We keep hearing the same complaint from small chip and sensor fabs. They re-sort wafers between cassettes by hand, scratch some and mix up others. I'd like us to build a floor-standing wafer sorter: a cabinet with a robot on top that moves 150 and 200 mm wafers between six standard open 25-slot cassettes (SEMI E1), and reads each wafer's mark on the way. At least 250 wafers an hour with reading, please. Wafers may only be touched on the back. If the power fails or somebody hits the emergency stop, no wafer may drop and the arm mustn't sink onto one. A wafer that sticks out of its cassette has to be noticed before the arm gets there.

It goes into existing cleanroom bays of 1.3 x 1.3 m, with 2.1 m of headroom, on a raised floor that takes 250 kg. Cassettes should sit at 900 mm, give or take 10, to match the customers' other load ports. Clean air comes straight down from the ceiling and should keep flowing down past the wafers. We get one 110 V, 10 A outlet and house vacuum at about -80 kPa on a 6 mm tube. Service people must be able to lift the robot out and put it back without teaching the stations again.

We'd sell about twenty a year. It's a premium tool, so a ruined wafer hurts us more than a dearer part. But we're a small machining and sheet-metal shop: there's no money for moulds or casting patterns, and two fitters build the whole thing.

The designer's answer:

**Six cassettes round one arm**

The bay settles the layout. A station for a 200 mm cassette needs a plate 222 wide, so six in a row measure 1332 mm and miss the 1300 bay before I've drawn a track for the robot. I put the robot in the middle of a deck and the cassettes round it. With plate edges at radius 344 and steps of 38 degrees, neighbours stay about 16 mm apart. That leaves the back for a gantry with monitor, reader, ioniser and signal tower, and a place at radius 440 for a prealigner, since the mark has to be turned to the reader.

A wafer's centre in a cassette lies at radius 451. A linear slide on a turntable would have to run about 300 mm both ways to serve two hands. With half its carriage added, it reaches about 340, a few millimetres short of the stations' edges, with an open rail beside the wafers. A folding arm is shorter. Two links of 182 mm, geared 2:1 at the elbow and 1:2 at the wrist, carry the hand along a straight line. One motor does it, and the reach is 148 + 364 sin(angle). A cassette needs 56 degrees of shoulder; the stops allow 75, which is 500 mm.

Two belts make the gearing. The lower one alone drives upper link and hand: 5.4 N m on a pulley of 28.6 mm pitch radius is 189 N, and 489 N at the drive's peak of 14. I drew a 9 mm wide 5M belt with 36 and 18 teeth; its rating must cover that peak, or the drive be limited. The upper one only keeps the hand's heading, with a 6 mm 3M belt whose load is still to be worked out. All made pulleys have grooves without backlash.

The hand has two opposite paddles, so that one can hold a wafer while the other works. At 250 an hour a wafer has 14.4 s. Four transfers at about 2 s, two turns of the chuck at 720 degrees/s, the pins and a second for reading come to roughly 11 s.

**Getting under a wafer**

Slots of 150 mm cassettes are 4.76 apart. A 0.68 wafer leaves 4.08, and a paddle of 1.5 with a pad of 0.4 leaves about 1 mm above and below. The paddle is milled aluminium. Ceramic would be stiffer, but we can't cut it here. As a plain strip 60 wide, clamped 115 mm from the wafer's centre, it droops about 0.2 mm under a 53 g wafer. Its own weight and the tilt at the wafer's far edge come on top, and must be worked out before release.

Edge grippers are out, because only the back may be touched. A PEEK pad with a comb-shaped pocket of about 470 mm2 pulls 33 N at -70 kPa, against a weight of 0.5 N. Sensor heads in the fork tips map the slots before a pick.

The prealigner spins the wafer on a 40 mm chuck, which passes the 52 mm fork with 6 mm each side. Its line sensor spans radius 47 to 109, and so sees the edges of both wafer sizes. Three PEEK pins lift the wafer while the chuck takes a new grip. Raised, they stand in the fork's way, so a switch must see them down before a paddle enters.

**Lift and turn**

Slots and pick strokes need about 155 mm of lift; the base gives 254. A 100 W servo with 0.32 N m, geared 1.5:1 onto a ball screw of 10 mm lead, pushes 270 N. The entire robot, at an estimated 22 kg, weighs only 216 N. The lift's and the turn's drives live in a shroud below the deck, and the column rises through a gap seal that doesn't rub. The column turns 450 degrees, so any station can be reached by either paddle. A sliding dog lets the stop lie beyond half a turn.

**When the power goes**

Three valves, for both paddles and the chuck, are open to vacuum at rest, behind a check valve and a 0.9-litre reservoir. An orifice of 0.5 in each feed keeps an empty pad from robbing the others while the house vacuum runs. On the reservoir alone, two open feeds at 1.5 l/min each take it from -80 to -50 kPa in about 5 s, so the arm must stand by then. The lift's brake closes without current. The emergency stop brakes the axes first and cuts their torque after 0.5 s; cutting it at once would let a stretched arm coast. A power cut does just that, as turn and reach have no brakes: their drives need buffered supplies to stop on, which aren't in the model yet.

**Deck, cabinet and pieces**

The deck is 20 mm aluminium. Less its holes it weighs about 45 kg; in steel it would be 130, and the machine would break the floor limit. Its 238 holes of 25 mm let the downflow through, and a fan in the floor pan draws it on. Because water can come the same way, a drip tray hangs over the mains gear at the back. The backup supply and the computer on the floor pan lie outside it.

Each station plate stands on three posts screwed into the deck by M12 threads: three can't rock, and the threads set the height. Slots under the M5 screws square it to the robot. The robot sits on three M6 screws and two dowels 256 apart, one in a hole and one in a slot. Their 0.02 play turns the arm by less than 0.1 mm at a cassette.

At twenty a year nothing earns a tool. The frame is 40 x 25 x 3 steel tube, sawn, welded and powder-coated. Panels, door and sheet-metal brackets are laser-cut and bent, which asks for one thickness and reliefs at the corners. Links, blocks and thick aluminium plates are milled from 6061, with pocket corners to suit the cutters. Shafts and hubs are turned, with both bearing seats of a joint cut in one chucking where the shape allows. The angular contact bearings of column and arm are preloaded by spacers lapped together. Motors, drives, belts, bearings, rail, screw, valves, switchgear, computer, monitor, reader and ioniser are bought.

The fitters weld and coat the frame, wire the electrics plate on the bench, then fit plate, feet, castors and floor pan, and screw down the deck. The robot is built aside and lowered through the deck onto its dowels. Prealigner, stations and gantry follow, then the back panel and the wiring, and last the door and the side panels.

**Check against the brief**

- Bay: to be checked with guards; their room is to be worked out. Without them it is 1172 wide, 1177 deep, 1878 high; one ioniser cable bows out and makes the width about 1230, which leaves 70.
- 250 kg: to be weighed with guards and all drip trays. Without guards I estimate 205 to 210 kg, and about 12 more with six full cassettes, which leaves 28 for guards and added trays.
- Cassettes at 900 ± 10: met, 896, once levelled.
- Six cassettes, both wafer sizes: met in reach. The clearance in 150 mm cassettes, about 1 mm less the paddle's droop, is to be tested.
- 250 wafers an hour: to be tested, with the guards' stops for loading; the budget has about 3 s spare without them.
- Reading each mark: to be tested on both wafer sizes.
- Back contact only: met, by pads, sensor heads, chuck and pins.
- No dropped wafer: to be tested once the drives have their buffered supplies, above all how long the reservoir holds.
- No sinking onto a wafer: to be tested. From rest I expect 0.7 mm before the brake bites, against 1 mm at best in a 150 mm cassette, less the paddle's droop. That is thin, and a lift already on its way down sinks further, so it needs a quicker brake or the same buffer.
- Protruding wafer: to be tested for both sizes. A 200 mm wafer is seen from 10 mm out, and the fork tips pass 11.5 mm before a seated one, so only 1.5 mm is spare.
- Downflow: to be tested with smoke, with guards and all drip trays in place.
- 110 V, 10 A: to be tested. Supplies of 480 and 120 W, computer 65 and monitor 25 make 690 W, or 7.4 A at 85%. Recharging the backup supply comes on top and must be measured.
- House vacuum: met, through a 6 mm bulkhead fitting.
- Robot out and back without teaching: to be tested; the dowels' share is under 0.1 mm.
- Price: not costed.

Weak spots still open: the loom in the column twists about 700 degrees a metre and is a wearing part, whose life must be tested to set when it is changed. The fork and the raised pins depend on one switch; a second one must be added.

**Hands under the arm, water on the backup supply**

Nothing guards the wafer space, and though the arm's drives are small, the lift can push 800 N at its peak. Before release the space needs guards with interlocked doors that stop the axes, and the lift's collision limit needs proving.

Water through the deck's front holes can reach the backup supply and the computer. Before release both need drip trays over them. The model still lacks these two trays, as well as the guards and their interlocked doors.

design.py (build123d, millimetres) builds the pieces and their assembly, and ends with product, the parts list, where each made piece names the folder of its shop programs. Its other words: bodies: what moves as one, the first standing still; joins: how the copies of a body hold; joints: a tree, each at 0 in the pose drawn; stops: copies that meet at the end of a range; couples: gears, screws, belts and cables; followers: pushed along until they touch; order: each copy with the way it comes from, and how far; show: about six seconds of the product at work; pushed: stays until it is moved on; carries: the load of its use; yearly: how many are made in a year; spec: the ratings, loads, sizes and flows of such a product; drives: what moves each axis; tools: tool points with their payload; unit: two parts of one bought reducer or screw; harnesses: wires and cables with their ends, holds and runs, cut to length. Part 1 of 12:

FILE: design.py
"""Six-station open-cassette wafer sorter. The origin is on the floor, under the robot's axis."""

from functools import cache
from itertools import chain, cycle, repeat
from math import acos, asin, atan2, cos, degrees, dist, pi, radians, sin, tan

from build123d import *


# ---------------------------------------------------------------- standards
PITCH = {2: 0.4, 2.5: 0.45, 3: 0.5, 4: 0.7, 5: 0.8, 6: 1, 8: 1.25, 10: 1.5, 12: 1.75}
CLEAR = {2: 2.4, 2.5: 2.9, 3: 3.4, 4: 4.5, 5: 5.5, 6: 6.6, 8: 9, 12: 12.5}
COUNTERBORE = {2.5: 5.5, 3: 6, 4: 8, 5: 10, 6: 11, 8: 14}
SUNK = {3: 4, 4: 4.5, 5: 5.5, 6: 6.5}  # depths of counterbores that hide a cap head
BEARINGS = {"608": (8, 22, 7), "688": (8, 16, 5), "6001": (12, 28, 8), "7007": (35, 62, 14), "71802": (15, 24, 5), "71804": (20, 32, 7)}
ABUTMENTS = {"608": (12, 19), "6001": (16, 24), "7007": (42, 56)}  # shoulders that touch only the inner, and only the outer ring
MATCHED = {"7007": 150, "71802": 7, "71804": 18}  # angular contact pairs and their grams: back to back on spacers lapped to one length, they are preloaded once the inner rings are clamped
BELT_PITCH, BELT_W, PULLEY_W = 3, 6, 8  # 3M timing belts
BELT_LINE, BELT_BACK = {3: 0.38, 5: 0.57}, {3: 1.2, 5: 1.7}  # by pitch: how far cord and back stand over a pulley's tips
# ISO 13050 H3M and H5M: width, depth, flank angle and tip radius of the groove without backlash; anodised, it leaves 0.01 on the belt's tooth of 1.74 or 3.05
TOOTH_GAP = {3: (1.78, 1.2, 8, 0.25), 5: (3.09, 2.16, 7, 0.48)}
TOOTH_L = 7.4
TOOTH_FOOT = PULLEY_W - TOOTH_L
BELT_FLANGE = 1
PULLEY_HUB = 8
SET_SCREW_Z = -3.5
LEAD_IN, RELIEF_W, RELIEF_DEPTH = 0.5, 2, 0.75  # chamfers at seats; reliefs of threads with a pitch of 1
CLIP_T, CLIP_W, CLIP_REACH, MOUNT_H, WIDE_MOUNT, FITTING_H, ELBOW_PORT = 1, 8, 4.5, 6, 30, 14, (14, 9)  # P-clips, tie mounts, M5 push fittings
SOCKETS = {"Micro-Fit 2x2": (6.9, 6.9, 6), "Micro-Fit 2x3": (9.9, 6.9, 6), "JST GH 4": (6.2, 4.2, 3), "JST GH 5": (7.5, 4.2, 3), "JST PH 4": (9.8, 4.5, 4.5),
           "JST SH 2": (3, 2.8, 2.5), "pluggable 3.81 2": (8.4, 11, 6), "USB-B": (8.5, 7.8, 9),
           "RJ45": (11.7, 6.6, 13), "D-sub 9": (17.8, 9.2, 6), "C13": (24, 16, 17), "HDMI": (14, 4.5, 9), "USB-A": (12, 4.5, 12)}  # the plug's width, height and depth
MAINS_PINS = ((-7, -2), (7, -2), (0, 2))  # IEC 60320 C13 and C14
RING_T, TAB_L, OPERATOR_L = 0.8, 7, 42  # ring terminals, 4.8 mm tabs, and a 22 mm switch behind its bezel
TOOTHED_WASHER = {3: (6, 0.4), 5: (10, 0.6)}  # DIN 6797 A: diameter and thickness
RIVET_NUT, RIVET_BULB = {4: (6, 8.5), 5: (7, 11), 6: (9, 13)}, 1.5  # hole and length once set; the bulb behind the wall
BUTTON_HOLE = 22.5  # IEC 60947-5-1 panel hole
DIN_W, DIN_H, DIN_T = 35, 7.5, 1  # EN 60715 top-hat rail
VESA = 100  # VESA MIS-D, M4
WAFER_T, FIRST_SLOT, SLOT_PITCH, PICK_RISE = 0.725, 25.4, 6.35, 3  # SEMI M1 wafer of 200 in a SEMI E1 cassette
SHEET = 1.5
SENSOR_L, SENSOR_GAP = 38, 0.5  # M5 inductive switches
SEAL_CORD, SEAL_SEAT = 1, 0.8  # O-rings of the vacuum passages, squeezed by a fifth


def polar(r, angle):
    return r * cos(radians(angle)), r * sin(radians(angle))


def angle_to(a, b):
    return degrees(atan2(b[1] - a[1], b[0] - a[0]))


def circle_of(r, count, start=0, centre=(0, 0)):
    return [(centre[0] + u, centre[1] + v) for u, v in (polar(r, start + k * 360 / count) for k in range(count))]


def grid(us, vs):
    return [(u, v) for u in us for v in vs]


def both(size, about=0):
    return about - size, about + size


def angle_over(chord, r):
    return 2 * degrees(asin(chord / 2 / r))


# ---------------------------------------------------------------- cabinet
DECK_Z, DECK_T = 780, 20  # height above the floor
TUBE_W, TUBE_H, TUBE_R = 25, 40, 4
TUBE_WALL = 3
FRAME_X = 464
FRAME_FRONT = -464
FRAME_BACK = 439
FRAME_Z = 100
FRAME_TOP = DECK_Z - DECK_T
FRAME_MID = (FRAME_FRONT + FRAME_BACK) / 2
POST_X = FRAME_X - TUBE_W / 2
FRONT_RAIL_Y = FRAME_FRONT + TUBE_W / 2
BACK_RAIL_Y = FRAME_BACK - TUBE_W / 2
LONG_RAIL = 2 * (FRAME_X - TUBE_W)
SIDE_RAIL = FRAME_BACK - FRAME_FRONT - 2 * TUBE_H
BEARER = FRAME_BACK - FRAME_FRONT - 2 * TUBE_W
LOW_RAIL_Z, TOP_RAIL_Z = FRAME_Z + TUBE_H / 2, FRAME_TOP - TUBE_H / 2
OPENING_Z = (FRAME_Z + FRAME_TOP) / 2
OPENING_H = FRAME_TOP - FRAME_Z - 2 * TUBE_H
POST_CAP_T, BEARER_X, TUBE_VENT = 6, 220, 4
FOOT_PLATE, FOOT_AT, CASTER_AT = (190, 90, 10), (46, 46), (154, 54)  # from the frame's corner
PANEL_SCREWS = (-360, 0, 360)
PANEL_LAP = 28
PANEL_FOLD = 15
PAN_Z = FRAME_Z + TUBE_H
PAN_T = 2
PAN_SCREWS = (-380, 0, 380)
PAWL_NOTCH = (20, 70)
FAN_SLOTS = grid((0,), range(-45, 46, 9))
FAN_SLOT = (90, 6)
BRIDGE_SLOT = (9, 3)
DOOR_GAP = 1  # at the sides and below, for weld, folds and coat
DOOR_W = LONG_RAIL - 2 * DOOR_GAP
DOOR_LIFT, HOOK_SLOPE, HOOK_T = 7, 30, 2  # the door hangs on two sloping hooks, and must be lifted to come out
DOOR_LOW, DOOR_HIGH = DOOR_GAP - OPENING_H / 2, OPENING_H / 2 - DOOR_LIFT
DOOR_EARTH, EARTH_TAB, EARTH_TAB_FOOT = (-230, 660), (6.3, 0.8, 11), (30, 16)
DOOR_FOLD = 16
DOOR_PROUD = 4
DOOR_Y = FRAME_FRONT - DOOR_PROUD
DOOR_STOP = (12, 6, 520)
DOOR_STOP_X, DOOR_STOP_Y = (LONG_RAIL - DOOR_STOP[0]) / 2, DOOR_Y + DOOR_FOLD + DOOR_STOP[1] / 2
LATCH_X, LATCH_RISE = 329, 229
LATCH_BEZEL = (38, 95, 3)
LATCH_CUP = (32, 88, 10)
LATCH_PIVOT = (22, -5)
LATCH_SWING = 90
PAWL_AT = (0, 70)
PAWL_T = 6
PAWL_BACK = -DOOR_PROUD - TUBE_W - 20
RATING_PLATE, RATING_PLATE_AT = (102, 26, 0.5), (-377, 737)

# ---------------------------------------------------------------- electrics and vacuum
PLATE_W, PLATE_T = 840, 2
PLATE_Y = FRAME_BACK - TUBE_W - PLATE_T
DUCT_ZS = (272, 492, 712)
DUCT_W = 40
DUCT_H = 60
DUCT_WALL = 2
DUCT_SLOT = 12
DUCT_PITCH = 20
RISER_X = (PLATE_W - DUCT_W) // 2
DUCT_L = PLATE_W - 2 * DUCT_W
RISER_L = DUCT_ZS[2] - DUCT_ZS[0] + DUCT_W
CONTROL_Z = (DUCT_ZS[0] + DUCT_ZS[1]) / 2
POWER_Z = (DUCT_ZS[1] + DUCT_ZS[2]) / 2
DIN_RAILS = ((20, POWER_Z), (-105, CONTROL_Z))
DIN_L = 520
DIN_SCREWS = grid((-245, 0, 245), (0,))
IO_BOARD = (160, 120)
IO_AT = (270, CONTROL_Z)
BOARD_T = 1.6
BOARD_R = 2
BOARD_RISE = 8
IO_PLUGS = {"J1": (10, 54), "J2": (-10, -54), "J3": (31, 54), "J4": (-31, -54), "J5": (52, 54), "J6": (-52, -54),
            "J7": (-73, -24), "J8": (12, -54), "J9": (32, -54), "J10": (50, -54), "J11": (-50, 54)}
MANIFOLD = (120, 40, 25)
MANIFOLD_AT = (60, 185)
VALVE_XS = (-28, 0, 28)
MANIFOLD_SCREWS = grid(both(52), (11,))
VALVE_SCREWS = ((-6.5, -15), (6.5, 15))
VALVE_PORTS = ((-6, -6), (0, 5))
ORIFICE, ORIFICE_L = 0.5, 4  # between gallery and valve: an open pad draws 1.5 l/min and reads -18 kPa, a held wafer -70 or more; the switches are set to -50
INLET_AT = (-345, POWER_Z)
ISOLATOR_AT = (-290, POWER_Z)
HOST_AT = (180, 190)
BULKHEAD_AT = (-290, 197)
GLANDS, GLAND_M = grid((220, 250, 280, 310), (190,)), 16
INLET, HOST_SOCKET = (27.5, 20), (15, 19.5)  # IEC 60320 C14 and RJ45 cut-outs
SERVICE_WINDOWS = (((-315, POWER_Z), 120, 80), (BULKHEAD_AT, 50, 50), ((245, 190), 170, 50))
EARTH_STUDS = grid((-340, -300), both(54, POWER_Z))
FRAME_EARTH = (-315, TOP_RAIL_Z)
COMPUTER, COMPUTER_AT = (200, 250, 80), (336, -150)
COMPUTER_SOCKETS = {"power": ("C13", 78), "picture": ("HDMI", 50), "trackball": ("USB-A", 27), "tool": ("RJ45", 6), "host": ("RJ45", -14), "backup": ("USB-A", -60)}
BACKUP = (145, 340, 200)
BACKUP_AT = (-345, -170)
BACKUP_SOCKETS = {"inlet": ("C13", -48, 30), "computer": ("C13", -14, 30), "monitor": ("C13", 20, 30), "signal": ("USB-B", 50, 30), "remote off": ("pluggable 3.81 2", -55, 62)}
RESERVOIR = (90, 180)
RESERVOIR_AT = (BULKHEAD_AT[0], 230)
RESERVOIR_END, RESERVOIR_Z = RESERVOIR[1] / 2 + 16, RESERVOIR[0] / 2 + 10
CHECK_VALVE_L = 25
FAN = (120, 25)
FAN_AT = (300, 220)
FAN_SCREWS = grid(both(52.5), both(52.5))
PAN_TIES = {  # x, y, heading and number of the tie bridges
            "left front": (-409, 170, 90, 4), "left back": (-409, 290, 90, 4), "right front": (405, 170, 90, 1), "right back": (405, 290, 90, 1),
            "left": (-260, 100, 0, 2), "middle": (0, 100, 0, 2), "right": (260, 100, 0, 2), "signal left": (-200, 70, 0, 1), "signal middle": (-10, 80, 0, 1), "signal right": (180, 70, 0, 1),
            "network": (90, 215, 0, 2),
            "robot power": (-140, 328, 90, 1), "robot signals": (-180, 328, 90, 1), "robot hoses": (40, 270, 90, 2), "aligner hose": (170, 320, 0, 1),
            "fan": (320, 330, 90, 1), "vacuum": (-197, 200, 90, 1), "host": (185, 260, 90, 1)}
BRIDGE_PITCH = 8
PANEL_MOUNTS = grid((380,), (600, 460, 320))
SCREEN_CLIP_AT, PLATE_MOUNTS, POWER_CABLE_D = (-140, 218), [(-180, 218)], 11
INTERLOCK_X = 410
INTERLOCK_DROP = 40
INTERLOCK_T = 3
INTERLOCK_SCREWS = grid(both(12), (0,))
TRAY_XS, TRAY_YS, TRAY_LIP, TRAY_DROP = (-384, 213), (260, PLATE_Y - 1), 9, 12
TRAY_SCREWS = grid((-367.5, -101.5, 177.5), (296, 372))
MAINS_COVER_XS, MAINS_COVER_HALF, MAINS_COVER_H, MAINS_COVER_FOOT = (-363, -258), 88, 95, 16
MAINS_COVER_SCREWS = grid((MAINS_COVER_XS[0] - 10, MAINS_COVER_XS[1] + 10), both(50, POWER_Z))

# ---------------------------------------------------------------- deck
DECK_X = 504
DECK_FRONT = -468
DECK_BACK = 520
DECK_CORNER = 38
DECK_CHAMFER = 1.5
VENT_D = 25
VENT_PITCH = 38
VENT_X = 44.5
VENT_BACK = 49
VENT_FRONT = -35
VENTS_BACK_LEFT = ((4, 8), (3, 8), (1, 8), (1, 10), (1, 10), (1, 11), (1, 11), (1, 11), (1, 11), (1, 9))  # first and last column of each row
VENTS_BACK_RIGHT = ((4, 8), (3, 8), (1, 8), (1, 9), (1, 8), (1, 7), (1, 7), (1, 6), (1, 4), (1, 2))
VENTS_FRONT = ((4, 8), (4, 8), (3, 8), (1, 8), (1, 8), (1, 6), (1, 4))
ROBOT_OPENING = 234
CABLE_HOLES = grid(both(391), (-173,)) + grid(both(420), (112,))
CABLE_HOLE_D = 38
MONITOR_SLOT = (-405.5, 391)
MONITOR_TIE = (-428, 509)
TRACKBALL_SLOT = (0, -369)
TRACKBALL_OPENING, CONSOLE_OPENING = (40, 18), (60, 140)
DECK_SCREWS = grid(both(POST_X), (FRONT_RAIL_Y, BACK_RAIL_Y)) + grid(both(150), (BACK_RAIL_Y,))
DECK_BLANKS = grid(both(481), (422,)) + grid(both(176), (-104,))
DECK_LINE_YS = range(-250, 335, 146)  # tie mounts and earth screws underneath
DECK_MOUNTS = [*((x, y, 90) for x, y in grid(both(-MONITOR_SLOT[0]), DECK_LINE_YS)), (90, -320, 0), (200, -300, 0), (310, -300, 0), (345, 362, 0)]
DECK_EARTHS = ((-329.5, 220), (-355, -245), (DOOR_EARTH[0], -300))
LABEL, LABEL_AT = (252, 54, 0.5), (-185, 471)
SHELF_X, SHELF_BACK, SHELF_FRONT, SHELF_T = 217, -437, -561, 4
SHELF_RIM = 7
SHELF_LIP = 3
SHELF_SCREWS = (-189, -63, 63, 189)
SWITCH_PLATE = (96, 174, 4)
SWITCH_PLATE_AT = (-392, -346)
SWITCH_PLATE_SCREWS = grid(both(41), both(75))
STOP_AT, SELECTOR_AT, SELECTOR_SWING = (0, 34), (-8, -48), 90  # on the switch plate
GUARD_D = 86
GUARD_H = 46
GUARD_FLOOR = 2
STOP_STROKE = 4
LEGEND_T = 1
TRACKBALL_AT = (5, -374)
TRACKBALL_TURN = 2.5
BALL_D = 40
BALL_AT = (-35, 25)
TRACKBALL_ROWS = ((0, 5, 9), (5, 14, 15), (18, 25, 21), (34, 33, 28), (50, 39, 37), (70, 42, 41), (90, 41, 40), (110, 36, 35),
                  (132, 29, 27), (150, 21, 18), (160, 13, 11), (165, 4, 5))  # from the nose: half width, height
TRACKBALL_KEYS, KEY_FLOOR, KEY_GAP = (((26.5, -71), (7.5, 28), 1.5), ((22.5, -77), (2.5, 13), 3)), 5, 0.7  # large and small: place, half axes and rise
WAND_AT = (320, 217)
WAND_D = 38
WAND_L = 150
WAND_NOSE = (18, 13)
WAND_SPIGOT = 12
JACK_AT = (-77, -356)
BAIL = ((84, -8, 13), (8, -26, 3), (14, -26, -6.5), (9, -26, -16), (84, -12, -9))
BAIL_WIRE = 2

# ---------------------------------------------------------------- stations: x across, y outward from the robot's axis
LOAD_Z, STATION_T = 896, 6
STATION_FIRST, STATION_STEP = 14, 38
STATION_ANGLES = [a for k in range(3) for a in (STATION_FIRST - k * STATION_STEP, 180 - STATION_FIRST + k * STATION_STEP)]
STATION_R, STATION_L, CASSETTE_R = 344, 236, 451  # sizes below count from the inner edge
STATION_HALF = ((46, 17, 4), (66, 0, 3), (111, 0, 3), (111, 146, 4), (93, 179, 4), (93, STATION_L, 3))
STATION_POSTS = ((-39, 42), (39, 42), (0, 135))
POST_SLOT_TURNS = (-50, 50, 0)
POST_SLOT_PLAY, POST_SCREW_SUNK, BLOCK_PLAY, BLOCK_SCREW_SUNK = 3.5, 3, 3, 5
ADAPTER_SCREWS = grid(both(101), (58, 134))
STATION_HOLES = {7: grid(both(51), (117,)), 2.5: grid(both(84), (18, 26)), 5: [(-67, 202)]}  # by diameter
STATION_POST_D = 16
STATION_POST_SUNK = 16
POST_THREAD = 17
POST_RELIEF = (9.4, 21)
FLANGE_NUT = (26, 18, 12)
RAIL = (114, 13, 6)
RAIL_YS = (69.5, 97.5)
RAIL_SCREW_X = 45
WINDOW = (30, 8)
WINDOW_X = -10
WINDOW_YS = (81, 109)
INNER_BLOCK_AT = (30, 165)
OUTER_BLOCK_AT = (80, 215)
BLOCK_SCREWS = ((0, -6.5), (0, 6.5))
INNER_BLOCK_H = 12
OUTER_BLOCK_H = 8
INNER_BLOCK = ((-8, -13.5, 2), (14, -13.5, 2), (14, 6.5, 3.5), (24, 6.5, 1), (24, 18.5, 1), (-3, 18.5), (-8, 13.5))
OUTER_BLOCK = ((8, -13, 2), (8, 13), (3, 18), (-36, 18, 1), (-36, 10, 1), (-14, 10, 4), (-14, -7), (-8, -13))
NOSE_BLOCK = ((8, -13, 2), (8, 13), (3, 18), (-36, 18, 1), (-36, 10, 1), (-13, 10, 2.5), (-13, 4, 2.5), (-21, 4, 1), (-21, 0), (-6, -13))
STATION_CHAMFER, BLOCK_CHAMFER, POST_FLATS = 0.8, 0.6, (14, 26, 38)  # the flats: across, from and to
SWITCH_BLOCK, LEVER_SWITCH = (28, 21.6, 14), (20, 6.4, 10)
POST_TIE_DROP = 68  # where the leads are tied to the posts
SWITCH_BLOCK_Y = sum(WINDOW_YS) / 2
SWITCH_BLOCK_SCREWS = grid(both(10), (0,))
SWITCH_SCREWS = grid(both(4.75), (-7.5,))
SWITCH_RISE = 1  # into the window: a cassette presses the lever by 2.8
SWITCH_BOLTS = [(x, z + SWITCH_RISE) for x, z in SWITCH_SCREWS]
BEAM_BRACKET_Y = 22
BEAM_BRACKET_W = 20
BEAM_NECK = -9
BEAM_FACE = -19  # the beam stands at radius 341, 10 before a seated wafer of 200; the link's end stays 12 before it, and the mapping tips 11.5
BEAM_DROP = 50
BEAM_SCREW_X = 6

# ---------------------------------------------------------------- robot base
FLANGE_D = 272
FLANGE_T = 15
FLANGE_SCREWS = circle_of(128, 3, 60)
FLANGE_DOWELS, DOWEL_PROUD = circle_of(128, 2, 90), 6  # the robot goes back into the deck as it was taught
DOWEL_SLOT = (5, DOWEL_PROUD + 1)  # length and depth: the second dowel only sets the robot's heading
FLANGE_PILOT = 98
PILOT_H = 3
FLANGE_CHAMFER, FLANGE_PORT, COLUMN_GAP = 1.5, 14, 0.75  # the column runs in a gap seal, which rubs off no particles
BODY_D = 226
SHROUD_T = 1
SHROUD_SEAM = 1
SHROUD_GROOVE, SHROUD_GROOVE_R = (3, 4), BODY_D / 2 + SHROUD_T + 0.3
HEAD_T = 12
BASE_T = 16
BASE_TOP = 290
BELT_ROOM = 32
COVER_T = 2
HEAD_Z, BASE_Z = DECK_Z - HEAD_T, BASE_TOP - BASE_T
COVER_Z = BASE_Z - BELT_ROOM - COVER_T
SHROUD_H = DECK_Z + SHROUD_GROOVE[1] - 1 - COVER_Z
COVER_VENTS = grid((-27,), range(-48, 49, 12))
COVER_VENT = (46, 5)
PORT_WINDOW = (32, 26)
HOOD_LS = {15: 44, 25: 58}
HOOD_W = 18
BELT_GUARD_X = -55
BELT_GUARD_YS = (-56, 62)
BELT_GUARD_ENDS = 36
BELT_GUARD_FOOT = 15
BELT_GUARD_SCREWS = grid((-64,), (-12, 24))
HEAD_SCREWS = circle_of(92, 4, 45)
SHROUD_ANGLES = (-45, 45, 135, 225)
COVER_SPACERS = ((-52, -76), (45, 88), (76, -66))
SPINE = (90, 14)
SPINE_FACE = -86
DATUM_H = 2
SPINE_DOWELS = grid(both(16), (SPINE_FACE - SPINE[1] / 2,))
DOWEL = (4, 16)
PIN_PRESS = 0.02  # dowels and stop pins are m6; their seats are reamed under size
PIN_PLAY = 0.02  # in the piece that is lifted off them
STRUTS, STRUT_D = ((-20, 101), (102, -12)), 16
TIE_SCREWS = (*grid(both(30), (SPINE_FACE - SPINE[1] / 2,)), *STRUTS)
TIE_THREAD, TIE_SEAT, DOWEL_HOLE, DOWEL_SUNK = 17, 9, 13, 9
GUIDE, GUIDE_Z, GUIDE_SCREWS, GUIDE_SEAT = (20, 17.5, 420), 345, range(30, 420, 60), 9  # size 20 profile rail
RUNNER = (44, 30, 77)
RUNNER_BODY = 50.5
RUNNER_GAP = 4.6
RUNNER_ZS = (393, 471)
RUNNER_SCREWS = grid(both(16), both(18))
LIFT_DOWN, LIFT_UP, BUFFER_H, BUFFER_X = 4, 250, 8, 40
LIFT_SENSORS = grid((-39,), (BASE_TOP + BUFFER_H + LIFT_DOWN, HEAD_Z - BUFFER_H - LIFT_DOWN))
CARRIAGE_W = 104
CARRIAGE_T = 12
CARRIAGE_BACK = SPINE_FACE + RUNNER[1]
CARRIAGE_FACE = CARRIAGE_BACK + CARRIAGE_T
CARRIAGE_Z = BASE_TOP + BUFFER_H + LIFT_DOWN
CARRIAGE_TOP = HEAD_Z - BUFFER_H - LIFT_UP
BUFFER_AT = (BUFFER_X, CARRIAGE_BACK + CARRIAGE_T / 2)
HOUSING_H = 140
HOUSING_R = 38
EAR_T = 12
EAR_SCREWS = grid(both(45), (15, 70, 125))
HOUSING_DOWELS = ((-45, 30), (45, 110))  # set the turn axis parallel to the lift
HOUSING_Z = CARRIAGE_TOP - HOUSING_H
DRIVE_PLATE_T = 10
DRIVE_PLATE_SCREWS = grid(both(29), both(29))
DRIVE_PLATE_Z = HOUSING_Z - DRIVE_PLATE_T
HOME_Z = HOUSING_Z + HOUSING_H / 2
FLAG_DEPTH, FLAG_H, FLAG_CUTTER, FLAG_AT, FLAG_HALF = 1.5, 8, 25, 180, 79  # with its run-outs the home flag covers half a turn
FLAG_SCREW_Z, FLAG_SCREW, FLAG_KEYWAY = HOME_Z - 20, (4, 6), (8, 3, 2)  # thread and length; length, width and depth
SCREW_AT = (-80, -31)
SCREW_D = 12
SCREW_LEAD = 10
NUT_SCREWS = circle_of(16, 4, 45)
CAP_SCREWS = circle_of(15.5, 3, 30)
CAP_D, CAP_T, BEARING_LIP, LIFT_HUB_D = 40, 4, 2, 20
LIFT_MOTOR_PILOT, LIFT_MOTOR_SEAT, TURN_MOTOR_PILOT = 30, 6, 34
LIFT_MOTOR_AT = (-70, 43)
LIFT_MOTOR_SCREWS = circle_of(23, 2, 135)
LIFT_BELT_Z = BASE_Z - 9
TURN_MOTOR_AT = (66, 37)
TURN_GEAR, TURN_MOTOR_SHAFT = (50, 48), 12  # the strain wave gear's square and length
TURN_MOTOR_SCREWS = circle_of(26, 4, 45)
TURN_BELT_W = 15  # 150 N at the rated torque, and 315 N at the drive's limit
TURN_PULLEY_W = 16
TURN_BELT_Z = DRIVE_PLATE_Z - 4 - TURN_PULLEY_W
TURN_SHAFT_END = DRIVE_PLATE_Z - 4
TURN_PULLEY_FLOOR, TURN_PULLEY_SEAT = TURN_PULLEY_W - 0.8, 10  # the floor stays clear of the shaft's end, so that the screws clamp the inner rings
TURN_MOTOR_SHAFT_L, TURN_KEY = 28, (4, 1.5, 20)  # DIN 6885-1, 4 x 4: width, height over the shaft, length
TURN_PULLEY_SCREWS = circle_of(13.75, 6)
MOTOR_TEETH, LIFT_TEETH, TURN_MOTOR_TEETH, TURN_TEETH = 20, 30, 30, 80
COLUMN_D = 86
COLUMN_BORE = 64
COLUMN_SEAT = 66
COLUMN_Z = CARRIAGE_TOP + 13
COLUMN_SCREWS = circle_of(38, 4)
TURN_FLANGE_T, HUB_SEAT, ACTUATOR_SEAT = 10, 20, 24
ACTUATOR = (52, 95)
ACTUATOR_SCREWS = circle_of(21.5, 4, 45)
ACTUATOR_SHAFT = 14
ACTUATOR_SHAFT_L = 36
HOSE_BORE = 8
TURN_BEARING_TOP = CARRIAGE_TOP - 3
TURN_SHAFT_BORE = 20
TURN_PULLEY_BORE = 19
REACH_SWING = 75
TURN_SWING = 225
STOP_PIN = (4, 10)
DOG_R, DOG_AT, DOG_ARC, DOG_SUNK, DOG_PLAY = 32, 90, 10, 3, 0.2  # the sliding dog that stops the column beyond half a turn
DOG_TRAVEL = TURN_SWING - 180 + DOG_ARC + angle_over(STOP_PIN[0], DOG_R)
TURN_STOP = polar(-DOG_R, DOG_AT)
ROBOT_BOARD, ROBOT_BOARD_AT, ROBOT_PLUGS = (90, 90), (35, -5), {15: (14, -10), 25: (9, 12)}  # D-sub sizes and their places on the board
BASE_WINDOW = (-39, -8, 42, 82)
BASE_NOTCH = (-12, -113)
BASE_PORTS = grid((0, 14), (92,))
LOOM_D, TRUNK_D, BRANCH_D, ARM_LOOM_D, ENCODER_D, UNION_D, LEAD_D = 9, 7, 5.5, 4.5, 3, 3, 2.5  # bores of the cable clips
BASE_CLIP_AT = (6, 76.5)
LIMIT_CLIP_AT = (BASE_NOTCH[0], -82)
ENCODER_CLIP_AT = (-38, 20)
LOOP_XS = (-34, 44)
LOOP_Y = 73.5
LOOP_Z = 430
MAST_CLIP_ZS = (390, 530)
TRUNK_Z, TRUNK_CLIP_Z = TURN_BELT_Z - 13, TURN_BELT_Z + 1  # the turn belt, 2.4 thick, passes the 5 between loom bracket and bush
COLUMN_CLIP_AT, COLUMN_BRACKET_SCREWS = (0, 1.5, 645), grid(both(5), (16,))
COUPLING_Z, COUPLING_XS, UNION_XS, UNION_L = 386, (27, 41), (55, 68), 16  # where the column's loom is unplugged, and passed through a new turn belt
SPINE_CLIP_ZS = (340, 460, 580, 700)
MAST = (8, 25, 380)
MAST_Y = 77
MAST_SCREWS = grid((0,), both(7))
MAST_AT = (LOOP_XS[0] - LOOM_D / 2 - CLIP_T - MAST[0] / 2, MAST_Y)
DRIVE_PLATE_EDGE = 65
LOOM_PLATE_SCREWS = grid((60, 72), (DRIVE_PLATE_Z + DRIVE_PLATE_T / 2,))
LOOM_BRACKET_SCREWS = grid((-18, -29), (TRUNK_Z,))
BRACKET_T = 2
DRIVE_PLATE = ((-100, -52, 18), (-58, -52, 2), (-58, CARRIAGE_FACE + 1, 6.5), (42, CARRIAGE_FACE + 1, 5), (92, 14, 10), (92, DRIVE_PLATE_EDGE, 10),
               (38, DRIVE_PLATE_EDGE, 10), (20, 40, 10), (-40, 40, 5), (-40, 8, 10), (-100, -10, 14))
POWER_SOCKET, ENCODER_SOCKET, SOCKET_OUT = (12, 72), (4, 110), 24.5  # on the motors

# ---------------------------------------------------------------- arm
LINK_L = 182
SHOULDER_R = 45
LINK_R = 36
LINK_WALL = 4.5
LINK_FLOOR = 3
LINK_CORNER = 6.5
LID_T = 3
LID_INSET = 3.5
LID_CHAMFER = 0.8
LID_SCREW_END = 42
LID_SEAM, LID_GAP, ELBOW_LID_SCREW = 145, 0.2, 160  # the lower lid is parted where the upper link begins to cover it
LOWER_BOSS_R, UPPER_BOSS_R = 2.75, 2  # round the lids' screws; the upper belt runs past the one at the wrist
LOWER_Z, LOWER_H, UPPER_Z, UPPER_H = 808, 36, 846, 34
LOWER_PITCH, LOWER_BELT_W, LOWER_FACE = 5, 9, 9.8  # this belt alone drives the upper link and the hand
SHOULDER_TEETH, ELBOW_TEETH, LOWER_BELT_Z, SHOULDER_FLANGE_D = 36, 18, 818.5, 60
BIG_TEETH, SMALL_TEETH, UPPER_BELT_Z = 60, 30, 858
BIG_FLANGE_D, SMALL_FLANGE_D, ELBOW_PULLEY_HUB, ELBOW_SET_SCREW_Z = 58.5, 31, 24, -4
IDLER_BEARING = {"Elbow": "6001", "Wrist": "688"}
IDLER_AT = {"Elbow": (14.5, -122), "Wrist": (10.5, -135)}
IDLER_THROW = {"Elbow": -3, "Wrist": 5}  # lets out 1.3 of the lower belt and 2 of the upper, or takes up 1.7 and 2.5
IDLER_FOOT, IDLER_SLOT = 18, (1.8, 1.5)
IDLER_SEAT = {"Elbow": (ABUTMENTS["6001"][0], 8.4), "Wrist": (10, 10.5)}  # diameter and height
IDLER_SCREW = {joint: (x, y + IDLER_THROW[joint]) for joint, (x, y) in IDLER_AT.items()}
REACH_STOP_R = 22
REACH_PIN, BRIDGE_PIN = (6, 14), (6, 10)
REACH_STOP = (0, REACH_STOP_R)
BRIDGE_STOPS = [polar(REACH_STOP_R, angle) for angle in both(REACH_SWING + angle_over(REACH_PIN[0], REACH_STOP_R), 90)]
HUB_TOP = LOWER_Z - 2
SHOULDER_BEARING_ZS = (792, 819)
SHOULDER_RACE_IN = 23.5
SHOULDER_RACE_OUT = 29
KEY_W = 5
KEYWAY = (KEY_W - 0.02, ACTUATOR_SHAFT / 2 + 1.2)  # DIN 6885-3, the low key 5 x 3 of a hollow shaft of 14; P9: any play here would show fifty-fold at the wafer
BRIDGE_Z, BRIDGE_T, BRIDGE_W, LEDGE_X = 834, 5, 36, 32
BRIDGE_HUB_SCREWS = circle_of(14, 4, 45)
BRIDGE_LINK_SCREWS = grid(both(35.5), both(5.5))
POST_FOOT_D = 38
ELBOW_FOOT_H, WRIST_FOOT_H = 7, 8.5
POST_BORE = 10.5
POST_MOUTH, POST_GROOVE = 16, (9, 5)
ARM_BUNDLE = 4  # two hoses and five wires
WRAP_R = 13.5  # the loom winds off the elbow's spool on this radius and onto the wrist's hub on twice this, as the belt does: it keeps its length and never twists
ELBOW_DRUM, WRIST_DRUM = (2 * r - ARM_BUNDLE for r in (WRAP_R, WRAP_R * BIG_TEETH / SMALL_TEETH))
DRUM_Z, DRUM_TOP, LOOM_SLOT_W = 870.5, 876.5, 5
ELBOW_SLOT, WRIST_SLOT = (ELBOW_DRUM, -134, 6, -180), (WRIST_DRUM, 35, 12, 103)  # from a drum inward: where it leaves, its inner radius and its sweep
SPOOL_D, SPOOL_BORE, SPOOL_SPIGOT, SPOOL_PRESS = 34, 8.5, 14, 0.09
SKIRT_D, SKIRT_Z = 44, 878
LINK_UNIONS, LINK_PLUG_AT = grid((-5, -11), (-102,)), (-27, -106)  # where the arm's loom is unplugged
LINK_CLIP_ATS = ((-4, -68), (-9, -140))
POST_FOOT_SCREWS = circle_of(14.5, 4, 45)
RACE_IN = 17.5
RACE_OUT = 21.5
SPACER_H = 6
ELBOW_BEARING_Z = 830
WRIST_BEARING_Z = 866
BEARING_STACK = 2 * BEARINGS["71802"][2] + SPACER_H
ELBOW_HUB_D, ELBOW_HUB_BORE, ELBOW_HUB_SCREWS = 44, 20, circle_of(18, 4, 45)
WRIST_HUB_D = 40
WRIST_HUB_SCREWS = circle_of(16, 4, 45)
WRIST_HUB_TOP = 888
RING_NUT_H = 4
WRIST_PLATE, PADDLE_Z, PADDLE_T, PAD_T = (66, 64, 6), 902, 1.5, 0.4  # under 2 thick, for slots at 4.76
WRIST_X = 26.5
WRIST_FRONT = -63
WRIST_BACK = 37
WRIST_TOP = 924
WRIST_FLOOR, WRIST_LEDGE = 4, (WRIST_PLATE[0] / 2, 30, 2)
WRIST_LID_T = 2
WRIST_LID_SCREWS = grid(both(23.5), (34, -33))
PADDLE_SCREWS = grid((19.5,), both(22))
PADDLE_DOWEL, PADDLE_DOWELS = (2.5, 6), grid((23.5,), both(26.5))
HAND_EARTH = (8, 27)
PADDLE_PORT_X = 19
AMPLIFIER_SCREWS = grid(both(16), (-48,))
PADDLE_HALF = ((13, 30, 2), (48, 30, 10), (115, 59, 10), (167, 59, 1), (167, 51, 1), (147.5, 51, 2), (147.5, 0))
WAFER_X = 148
FORK_X = 139
FORK_R = 26
PAD_X = 97
TIP = (18, 8)
TIP_AT = (158, 55)
TIP_SHELF = 0.6
TIP_LENS = 1.5  # the mapping beam's distance from the tips; it cuts 1 into a seated wafer
CHANNEL_W, CHANNEL_DEPTH, STRIP_W, STRIP_T = 4, 0.9, 8, 0.3
LEAD_GROOVE, GROOVE_W, GROOVE_DEPTH = ((10, 12), (30, 12), (116, 55), (151, 55)), 1.5, 1  # for the mapping heads' leads
WRIST_BORE, WRIST_BORE_AT = 5.5, (0, 17)
WRIST_WINDOW = (24, 44)
GROMMET_D, GROMMET_H = 8, 5
GROMMET_Z = PADDLE_Z - GROMMET_H
BARB_TIP, BARB_H = (7, 5), 8
PADDLE_SEAL = 4
PAD_HALF = ((85, 8, 12), (93, 25, 5), (112, 25, 4.5), (112, 15, 3), (107, 12, 3))
COMB_BACK = (42, 5)
COMB_TOOTH = (16, 5)
COMB_TEETH = grid((-0.5,), (-10, 0, 10)) + grid((4.5,), both(20))

# ---------------------------------------------------------------- prealigner: about the chuck's axis, from the deck up
ALIGNER_R, ALIGNER_ANGLE, ALIGNER_TURN = 440, 57, -35
ALIGNER_AT = polar(ALIGNER_R, ALIGNER_ANGLE)
BOX_LEFT = -116
BOX_RIGHT = 150
BOX_FRONT = -58
BOX_BACK = 91
BOX_Z = 28
BOX_TOP = 165
BOX_PLATE = 10
BOX_LIP = 2
BOX_CHAMFER = 1.2
BOX_FLOOR = BOX_Z + BOX_PLATE
BOX_ROOF = BOX_TOP - BOX_PLATE
BOX_SCREW_XS = (-85, 17, 119)
BOX_SCREWS = grid(BOX_SCREW_XS, (BOX_Z + 5, BOX_ROOF + 4))
STATUS_LAMPS = grid((-71,), (134, 139, 144))
TAB_T = 6
TAB_XS = (-102, 136)
TAB_OUT = 9
TAB_SCREWS = grid(both(8), (20,))
TAB, JACKING_HOLES = (-15, 15, -8, 27), grid(both(9.5), (0,))
PILLARS = grid((-102, 136), (-32, 65))
CHUCK_D = 40
CHUCK_Z = 179
CHUCK_T = 5
CHUCK_SCREWS = circle_of(6.5, 3)
CHUCK_SEAL, SEAL_GROOVE = 17, 1.35
CHUCK_TEETH = 40
SPINDLE_NOSE, CHUCK_SCREW_SUNK = 20, 0.5
CHUCK_GROOVE_R, CHUCK_GROOVE = 17, (1.5, 0.4)
CHUCK_HUB_D = 24
SPINDLE_BORE = 6.5
LOCK_NUT = (21, 7.6)
SPINDLE_HOUSING_D = 44
SPINDLE_HOUSING_Z = 105
SPINDLE_SCREWS = circle_of(18, 3, 30)
SPINDLE_END = 72
CHUCK_MOTOR_X, CHUCK_MOTOR_SCREWS, MOTOR_PLATE_T, CHUCK_BELT_Z = -67, grid(both(15.5), both(15.5)), 4, 88  # NEMA 17
PINS = circle_of(31, 3, 90)
PIN_D = 5
PIN_TOP = 178
PIN_STROKE = 9
BUSH_D, BUSH_PRESS, BUSH_L, BUSH_COLLAR = 8, 0.03, 16, (10, 3)  # all but the collar
CARRIER_Z, CARRIER_T, PIN_MOTOR_AT, PIN_MOTOR_SCREWS = 122, 6, (0, 52), grid(both(11.5), both(11.5))  # NEMA 11
PIN_SWITCH_AT = (27, 15)  # sees the carrier only within 0.5 of its bottom
HEAD_LEFT = 37
HEAD_FOOT = 129
HEAD_RIGHT = 145
HEAD_HALF = 29
HEAD_GAP = 25
HEAD_H = 44
HEAD_FOOT_SCREWS = grid((137,), both(18))
HEAD_LID_SCREWS = grid((40.5, 141.5), both(25.5))
HEAD_LID_T, HEAD_FLOOR, HEAD_LEAD_BORE = 2, 4, 6
SLIT_X = 78
SLIT = (62, 4)
OPTIC_SCREWS = grid((78,), both(11))
MASK = (-36, 120, -36, 39)
MASK_T = 1
ALIGNER_LABEL = (260, 26)
ALIGNER_LABEL_AT = (17, 70)
ALIGNER_BOARD, ALIGNER_BOARD_AT, SOCKET_AT, SOCKET = (80, 110), (80, 16), (20, 58), (40.5, 12)  # D-sub 25, IEC 60807-3
ALIGNER_ENTRY_X, ALIGNER_ENTRY_Y = 28, 8  # hose and cable come up through the deck
UNION_PORT = (-18, -19.5)
STAY_Y = -11
STAY_SCREWS = grid(both(10), (-24,))
ALIGNER_MOUNTS = ((-35, 72), (25, 72), (-40, -44), (30, -44))
ALIGNER_EARTH = (132, -12)
ALIGNER_PORT, ALIGNER_INLET = grid(both(ALIGNER_ENTRY_X), (ALIGNER_ENTRY_Y,))

# ---------------------------------------------------------------- gantry
PROFILE, SLOT_W, SLOT_LIP, SLOT_DEPTH, PROFILE_BORE, END_CAP_T = 40, 8.2, 4.3, 12.5, 6.8, 3  # 40 x 40, slot 8
UPRIGHT_X = 483
GANTRY_Y = DECK_BACK + PROFILE / 2
LEFT_TOP = 1523
RIGHT_TOP = 1802
CROSSBAR_ZS = (1196, 1337, 1503)
UPRIGHT_IN, UPRIGHT_OUT = both(PROFILE / 2, UPRIGHT_X)
GUSSET_T = 10
GUSSET_ZS = (85, 123)
GUSSET_FOOT = -50
GUSSET_SLOT = 26
ANCHOR_D, ANCHOR_DEPTH, ANCHOR_SEAT, ANCHOR_SCREW_Z = 20.5, 18, 19, 13  # anchor fasteners lie one diameter from a crossbar's end
GUSSET = ((0, 0), (-70, 0), (-70, GUSSET_T), (-31, GUSSET_T, 6.5), (-GUSSET_T, 76, 6.5), (-GUSSET_T, 149), (0, 149))
MONITOR = (614, 366, 45)
MONITOR_AT = (353.5, 1386.5)
MONITOR_LEAN = 8
VESA_Z = -60
MOUNT_T = 3
MOUNT_X = 70
MOUNT_PIVOT = 28
MOUNT_CLAMP_Z = -24
MOUNT_SCREW_X = 40
READER_PIVOT_X = 217
READER_TURN = -29
READER_ARM = (-118, 196)
READER_SPACER = (34, 18)
READER_ARM_Z = CROSSBAR_ZS[0] - PROFILE - READER_SPACER[1]
READER = (62, 52, 84)
READER_X = 104
READER_BACK = -36
READER_DROP = 46
HANGER_T = 6
READER_SCREWS = grid(both(14), (-15, -55))
ION_ARM_Z = 1730
ION_ARM_FRONT, ION_ARM_SCREWS = -400, both(10)
ION_BAR = (30, 630, 42)
ION_BAR_FRONT = -272
ION_BAR_DROP = 54
ION_HANGER_T = 2
ION_X = UPRIGHT_IN - PROFILE / 2
ION_HANGER_SCREWS = grid((0,), (-14, -28))
ION_BAR_SCREWS = grid((0,), both(9))
ION_HANGER_HOLES = grid(both(9), (0,))
ION_CAP = 14
ION_NOZZLES = range(52, ION_BAR[1], 75)
ION_DISPLAY = ((366, -1), 34, 7)
ION_TRIMMERS = grid((435, 465), (4,))
ION_PORTS = ((604, 4), (584, -4))
TOWER_X = 562
TOWER_Z = 1377
TOWER_D = 50
POLE_D = 22
POLE_H = 263
TOWER_BASE_H = 83
LAMP_H = 41
TOWER_BRACKET_T = 6
TOWER_SCREWS = (-30, -66)
CONTROLLER = (34, 30, 164)
CONTROLLER_Z = 931
CONTROLLER_SCREWS = (20, 144)
CONTROLLER_ROCKER = ((24, 88), 11, 17)
CONTROLLER_LAMP, CONTROLLER_PILOT = (24, 108), (24, 73)
CONTROLLER_PORT = (12, -3)
CONTROLLER_SOCKETS = grid((17,), (122, 102))
MONITOR_SOCKETS = {"C13": (-150, -120), "HDMI": (-112, -120)}
TIE_ZS, TIE_XS = range(1570, 799, -110), (-270, -410, 320, 410)  # tie blocks behind the uprights and the lowest crossbar
TIE_BLOCKS = [*((UPRIGHT_X, z, 90) for z in TIE_ZS), *((-UPRIGHT_X, z, 90) for z in TIE_ZS[:-1] if z < CROSSBAR_ZS[0]), *((x, CROSSBAR_ZS[0], 0) for x in TIE_XS)]

# ---------------------------------------------------------------- nets on the boards' sockets, from pin 1
PHASES = {axis: [f"{axis}_{phase}" for phase in "UVW"] for axis in ("LIFT", "TURN", "REACH")}
ENCODERS = {axis: [*(f"{axis}_{core}" for core in ("VCC", "COM", "SDP", "SDN")), "SCREEN"] for axis in PHASES}  # the robot's board joins the screens to the base plate
COILS = {motor: [f"{motor}_{end}" for end in ("A1", "A2", "B2", "B1")] for motor in ("CHUCK", "PINS")}
SENSOR_SUPPLY, SAFE_SUPPLY = ["+24V", "GND"], ["+24V_SAFE", "GND"]  # the second comes through the safety relay
BRAKE_SUPPLY = ["+24V_BRAKE"]  # through a delayed contact of the safety relay
MAPPER_LINE, HOME_LINE = [*SENSOR_SUPPLY, "MAP1", "MAP2", "SCREEN"], [*SENSOR_SUPPLY, "HOME", "SCREEN"]
ROBOT_SENSORS = ["GND", "LOW_LIMIT", "HIGH_LIMIT", "HOME", "MAP1", "MAP2"]
ROBOT_PINS = {
    "J1": [*PHASES["LIFT"], *PHASES["TURN"], "+24V_IN", "GND", "PE", "BRAKE_LIFT", *PHASES["REACH"], *BRAKE_SUPPLY],
    "J2": [*ENCODERS["LIFT"], *ENCODERS["TURN"], *ENCODERS["REACH"], *ROBOT_SENSORS],
    "J3": [*PHASES["TURN"], "PE", *PHASES["REACH"], "PE"],
    "J4": [*ENCODERS["TURN"], *ENCODERS["REACH"], *MAPPER_LINE, *HOME_LINE],
    "J5": [*PHASES["LIFT"], "PE", *BRAKE_SUPPLY, "BRAKE"],
    "J6": ENCODERS["LIFT"],
    "J7": [*SENSOR_SUPPLY, "LOW_LIMIT"],
    "J8": [*SENSOR_SUPPLY, "HIGH_LIMIT"],
}

ALIGNER_PINS = {
    "J1": [*SAFE_SUPPLY, "ALIGNER_TXD", "ALIGNER_RXD", "GND"],
    "J2": COILS["CHUCK"],
    "J3": COILS["PINS"],
    "J4": ["+5V", "GND", "COUNT_A", "COUNT_B", "INDEX"],
    "J5": ["+5V", "GND", "LINE_CLOCK", "LINE_START", "VIDEO", "GND", "GND"],
    "J6": ["+5V", "LAMP1", "+5V", "LAMP2", "+5V", "LAMP3"],
    "J7": ["+5V", "LIGHT"],
    "J8": [*SENSOR_SUPPLY, "PINS_DOWN"],
}
IO_PINS = {
    **{f"J{k}": [*SENSOR_SUPPLY, f"BEAM{k}", "+24V", f"SMALL{k}", "+24V", f"LARGE{k}"] for k in range(1, 7)},
    "J7": [net for k in (1, 2, 3) for net in ("+24V", f"VALVE{k}", *SENSOR_SUPPLY, f"VACUUM{k}")],
    "J8": ["+24V", "RED", "AMBER", "GREEN", "BUZZER"],
    "J9": [*SENSOR_SUPPLY, "ION_RUN", "ION_ALARM"],
    "J10": SENSOR_SUPPLY,
    "J11": ["+24V_IN", "GND", "IO_TXD", "IO_RXD", "GND", "SAFE"],
}
MAINS, CONTROL_SUPPLY, DRIVE_BUS, ALIGNER_LINE = ["L", "N", "PE"], ["+24V_IN", "GND"], ["+48V", "0V"], [*ALIGNER_PINS["J1"], "PE"]
SWITCHED, DOOR_CHANNELS, STOP_CHANNELS, UPPER, LOWER = ["L_DRIVES", "N_DRIVES", "PE"], ["DOOR1", "DOOR2"], ["STOP1", "STOP2"], 1, -1
SELECTOR_LINE, DOOR_LINE = ["START", "ON", "+24V_IN"], ["GND", "ON", *DOOR_CHANNELS]  # the selector feeds the door switch, so that "off" opens both channels
TERMINALS = {  # of the switchgear: pitch, columns, and each group's row, first column and nets
    "Breaker": (18, 2, {"line": (UPPER, 1, ["L_ON", "N_ON"]), "load": (LOWER, 1, MAINS[:2])}),
    "Mains terminals": (6.2, 9, {"feed": (LOWER, 1, MAINS[:2]), "earth": (LOWER, 3, MAINS[2:]), "backup": (LOWER, 4, MAINS), "switched": (LOWER, 7, SWITCHED[:2]), "bond": (LOWER, 9, MAINS[2:]),
                                 "contactor": (UPPER, 1, MAINS[:2]), "control": (UPPER, 4, MAINS), "drives": (UPPER, 7, SWITCHED)}),
    "Contactor": (10, 4, {"line": (UPPER, 1, MAINS[:2]), "load": (LOWER, 1, SWITCHED[:2]), "coil": (UPPER, 3, ["COIL", "GND"]), "start": (LOWER, 3, ["START"]), "reset": (LOWER, 4, ["RESTART"])}),
    "Drive supply": (10, 6, {"in": (UPPER, 1, SWITCHED), **{f"out {k + 1}": (LOWER, 2 * k + 1, DRIVE_BUS) for k in range(3)}}),
    "Control supply": (7.5, 3, {"in": (UPPER, 1, MAINS), "out": (LOWER, 1, CONTROL_SUPPLY)}),
    "Safety relay": (4.2, 7, {"coil": (UPPER, 1, ["COIL", "GND"]), "torque off": (UPPER, 3, ["STO"]), "tools": (UPPER, 4, SAFE_SUPPLY[:1]), "state": (UPPER, 5, ["SAFE"]),
                              "brake": (UPPER, 6, BRAKE_SUPPLY), "run": (UPPER, 7, ["RUN"]), "reset": (LOWER, 1, ["RESTART"]), "stop": (LOWER, 2, STOP_CHANNELS), "supply": (LOWER, 4, CONTROL_SUPPLY)}),
    "Servo drive": (5, 6, {"bus": (UPPER, 1, DRIVE_BUS), "logic": (UPPER, 3, [*CONTROL_SUPPLY, "STO", "RUN"]), "motor": (LOWER, 1, ["U", "V", "W", "BRAKE"])}),
    "Motion controller": (5, 16, {"supply": (UPPER, 6, CONTROL_SUPPLY), "aligner": (UPPER, 10, ALIGNER_LINE[2:5]), "board": (UPPER, 14, IO_PINS["J11"][2:5]), "sensors": (LOWER, 4, ROBOT_SENSORS)}),
    "Network switch": (5, 2, {"supply": (UPPER, 1, CONTROL_SUPPLY)}),
    "Control terminals": (5.2, 30, {  # columns of one net are bridged
        "console": (LOWER, 1, [*DOOR_CHANNELS, *STOP_CHANNELS, *SELECTOR_LINE]), "door": (LOWER, 8, DOOR_LINE), "aligner": (LOWER, 12, ALIGNER_LINE),
        "robot": (LOWER, 18, ROBOT_PINS["J1"][6:9]), "reader": (LOWER, 21, CONTROL_SUPPLY), "ioniser": (LOWER, 28, SAFE_SUPPLY[::-1]), "lift brake": (LOWER, 30, BRAKE_SUPPLY),
        "stop": (UPPER, 3, STOP_CHANNELS), "start": (UPPER, 5, ["START"]), "controller": (UPPER, 7, CONTROL_SUPPLY), "tools": (UPPER, 12, SAFE_SUPPLY[:1]), "serial": (UPPER, 14, ALIGNER_LINE[2:5]),
        "board": (UPPER, 18, CONTROL_SUPPLY), "bond": (UPPER, 20, MAINS[2:]), "switch": (UPPER, 21, CONTROL_SUPPLY), "drives": (UPPER, 23, CONTROL_SUPPLY), "relay": (UPPER, 25, CONTROL_SUPPLY),
        "feed": (UPPER, 27, CONTROL_SUPPLY), "brake": (UPPER, 30, BRAKE_SUPPLY)}),
}

# ================================================================ features
ADD, CUT = Mode.ADD, Mode.SUBTRACT
WAYS = {"+X": (1, 0, 0), "-X": (-1, 0, 0), "+Y": (0, 1, 0), "-Y": (0, -1, 0), "+Z": (0, 0, 1), "-Z": (0, 0, -1)}
CENTRE, BEHIND = [(0, 0)], (Align.CENTER, Align.CENTER, Align.MAX)


def plane(axis, level):
    """The sketch plane across an axis: (x, y) across Z, (x, z) across Y, (y, z) across X."""
    return {"X": Plane.YZ.offset(level), "Y": Plane.XZ.offset(-level), "Z": Plane.XY.offset(level)}[axis]


def spot(point, level, axis):
    u, v = point
    return {"X": (level, u, v), "Y": (u, level, v), "Z": (u, v, level)}[axis]


def shifted(points, by):
    return [(u + by[0], v + by[1]) for u, v in points]


def symmetric(half, flip=0):
    """A whole outline from one half; flip is the coordinate that changes sign."""
    return [*half, *(tuple(-c if k == flip else c for k, c in enumerate(p)) for p in reversed(half) if p[flip])]


def outline(corners):
    """A sketch through corners (u, v) or (u, v, radius)."""
    with BuildSketch() as sketch:
        with BuildLine():
            Polyline(*(c[:2] for c in corners), close=True)
        make_face()
        for corner in corners:
            if len(corner) > 2:
                fillet(sketch.vertices().sort_by_distance((*corner[:2], 0))[0], corner[2])
    return sketch.sketch


def folded(path, t):
    """The section of a sheet along its middle line, bent to an inner radius of one thickness."""
    ways = [((b[0] - a[0]) / dist(a, b), (b[1] - a[1]) / dist(a, b)) for a, b in zip(path, path[1:])]
    sides = {1: [], -1: []}
    for (u, v), a, b in zip(path, ways[:1] + ways, ways + ways[-1:]):
        turn, reach = a[0] * b[1] - a[1] * b[0], t / 2 / (1 + a[0] * b[0] + a[1] * b[1])
        for side, corners in sides.items():
            radius = (t if side * turn > 0 else 2 * t,) if turn else ()
            corners.append((u - side * reach * (a[1] + b[1]), v + side * reach * (a[0] + b[0]), *radius))
    return outline(sides[-1] + sides[1][::-1])


def wrapped(*wheels):
    """Arcs and tangents, anticlockwise round circles (centre, radius); a negative radius presses in from outside."""
    pairs = list(zip(wheels, wheels[1:] + wheels[:1]))
    normals = [angle_to(a, b) - degrees(acos((ra - rb) / dist(a, b))) for (a, ra), (b, rb) in pairs]
    with BuildSketch() as sketch:
        with BuildLine():
            for ((a, ra), (b, rb)), meets, leaves in zip(pairs, normals[-1:] + normals, normals):
                sweep = (leaves - meets) % (360 if ra > 0 else -360)
                arc = ThreePointArc(*shifted([polar(ra, meets + k * sweep / 2) for k in range(3)], a))
                Line(arc @ 1, *shifted([polar(rb, leaves)], b))
        make_face()
    return sketch.sketch


def pear(r0, r1, end):
    return wrapped(((0, 0), r0), (end, r1))


def pad(sketch, a, b, axis="Z", mode=ADD):
    extrude(plane(axis, min(a, b)) * sketch, abs(b - a), dir=WAYS["+" + axis], mode=mode)


def blocks(points, w, h, a, b, axis="Z", r=0, mode=ADD):
    with BuildSketch() as sketch, Locations(*points):
        RectangleRounded(w, h, r) if r else Rectangle(w, h)
    pad(sketch.sketch, a, b, axis, mode)


def block(x0, x1, y0, y1, z0, z1, r=0, mode=ADD):
    blocks([((x0 + x1) / 2, (y0 + y1) / 2)], abs(x1 - x0), abs(y1 - y0), z0, z1, r=r, mode=mode)


def rounds(points, d, a, b, axis="Z", mode=ADD):
    with Locations(*on(points, (a + b) / 2, "+" + axis)):
        Cylinder(d / 2, abs(b - a), mode=mode)


def hexagon(flats, a, b, mode=ADD):
    with BuildSketch() as sketch:
        RegularPolygon(flats / 2, 6, major_radius=False)
    pad(sketch.sketch, a, b, mode=mode)


def holes(points, d, a, b, axis="Z"):
    rounds(points, d, a, b, axis, CUT)


def slots(points, length, w, a, b, axis="Z", turn=0, mode=CUT):
    with BuildSketch() as sketch, Locations(*points):
        SlotOverall(length, w, rotation=turn)
    pad(sketch.sketch, a, b, axis, mode)


def arc_slot(r, middle, half, w, a, b, mode=CUT, centre=(0, 0)):
    """About an upright axis; half is the angle from its middle to the centre of each round end."""
    with BuildSketch() as sketch:
        with BuildLine(mode=Mode.PRIVATE):
            arc = CenterArc(centre, r, middle - half, 2 * half)
        SlotArc(arc, w)
    pad(sketch.sketch, a, b, mode=mode)
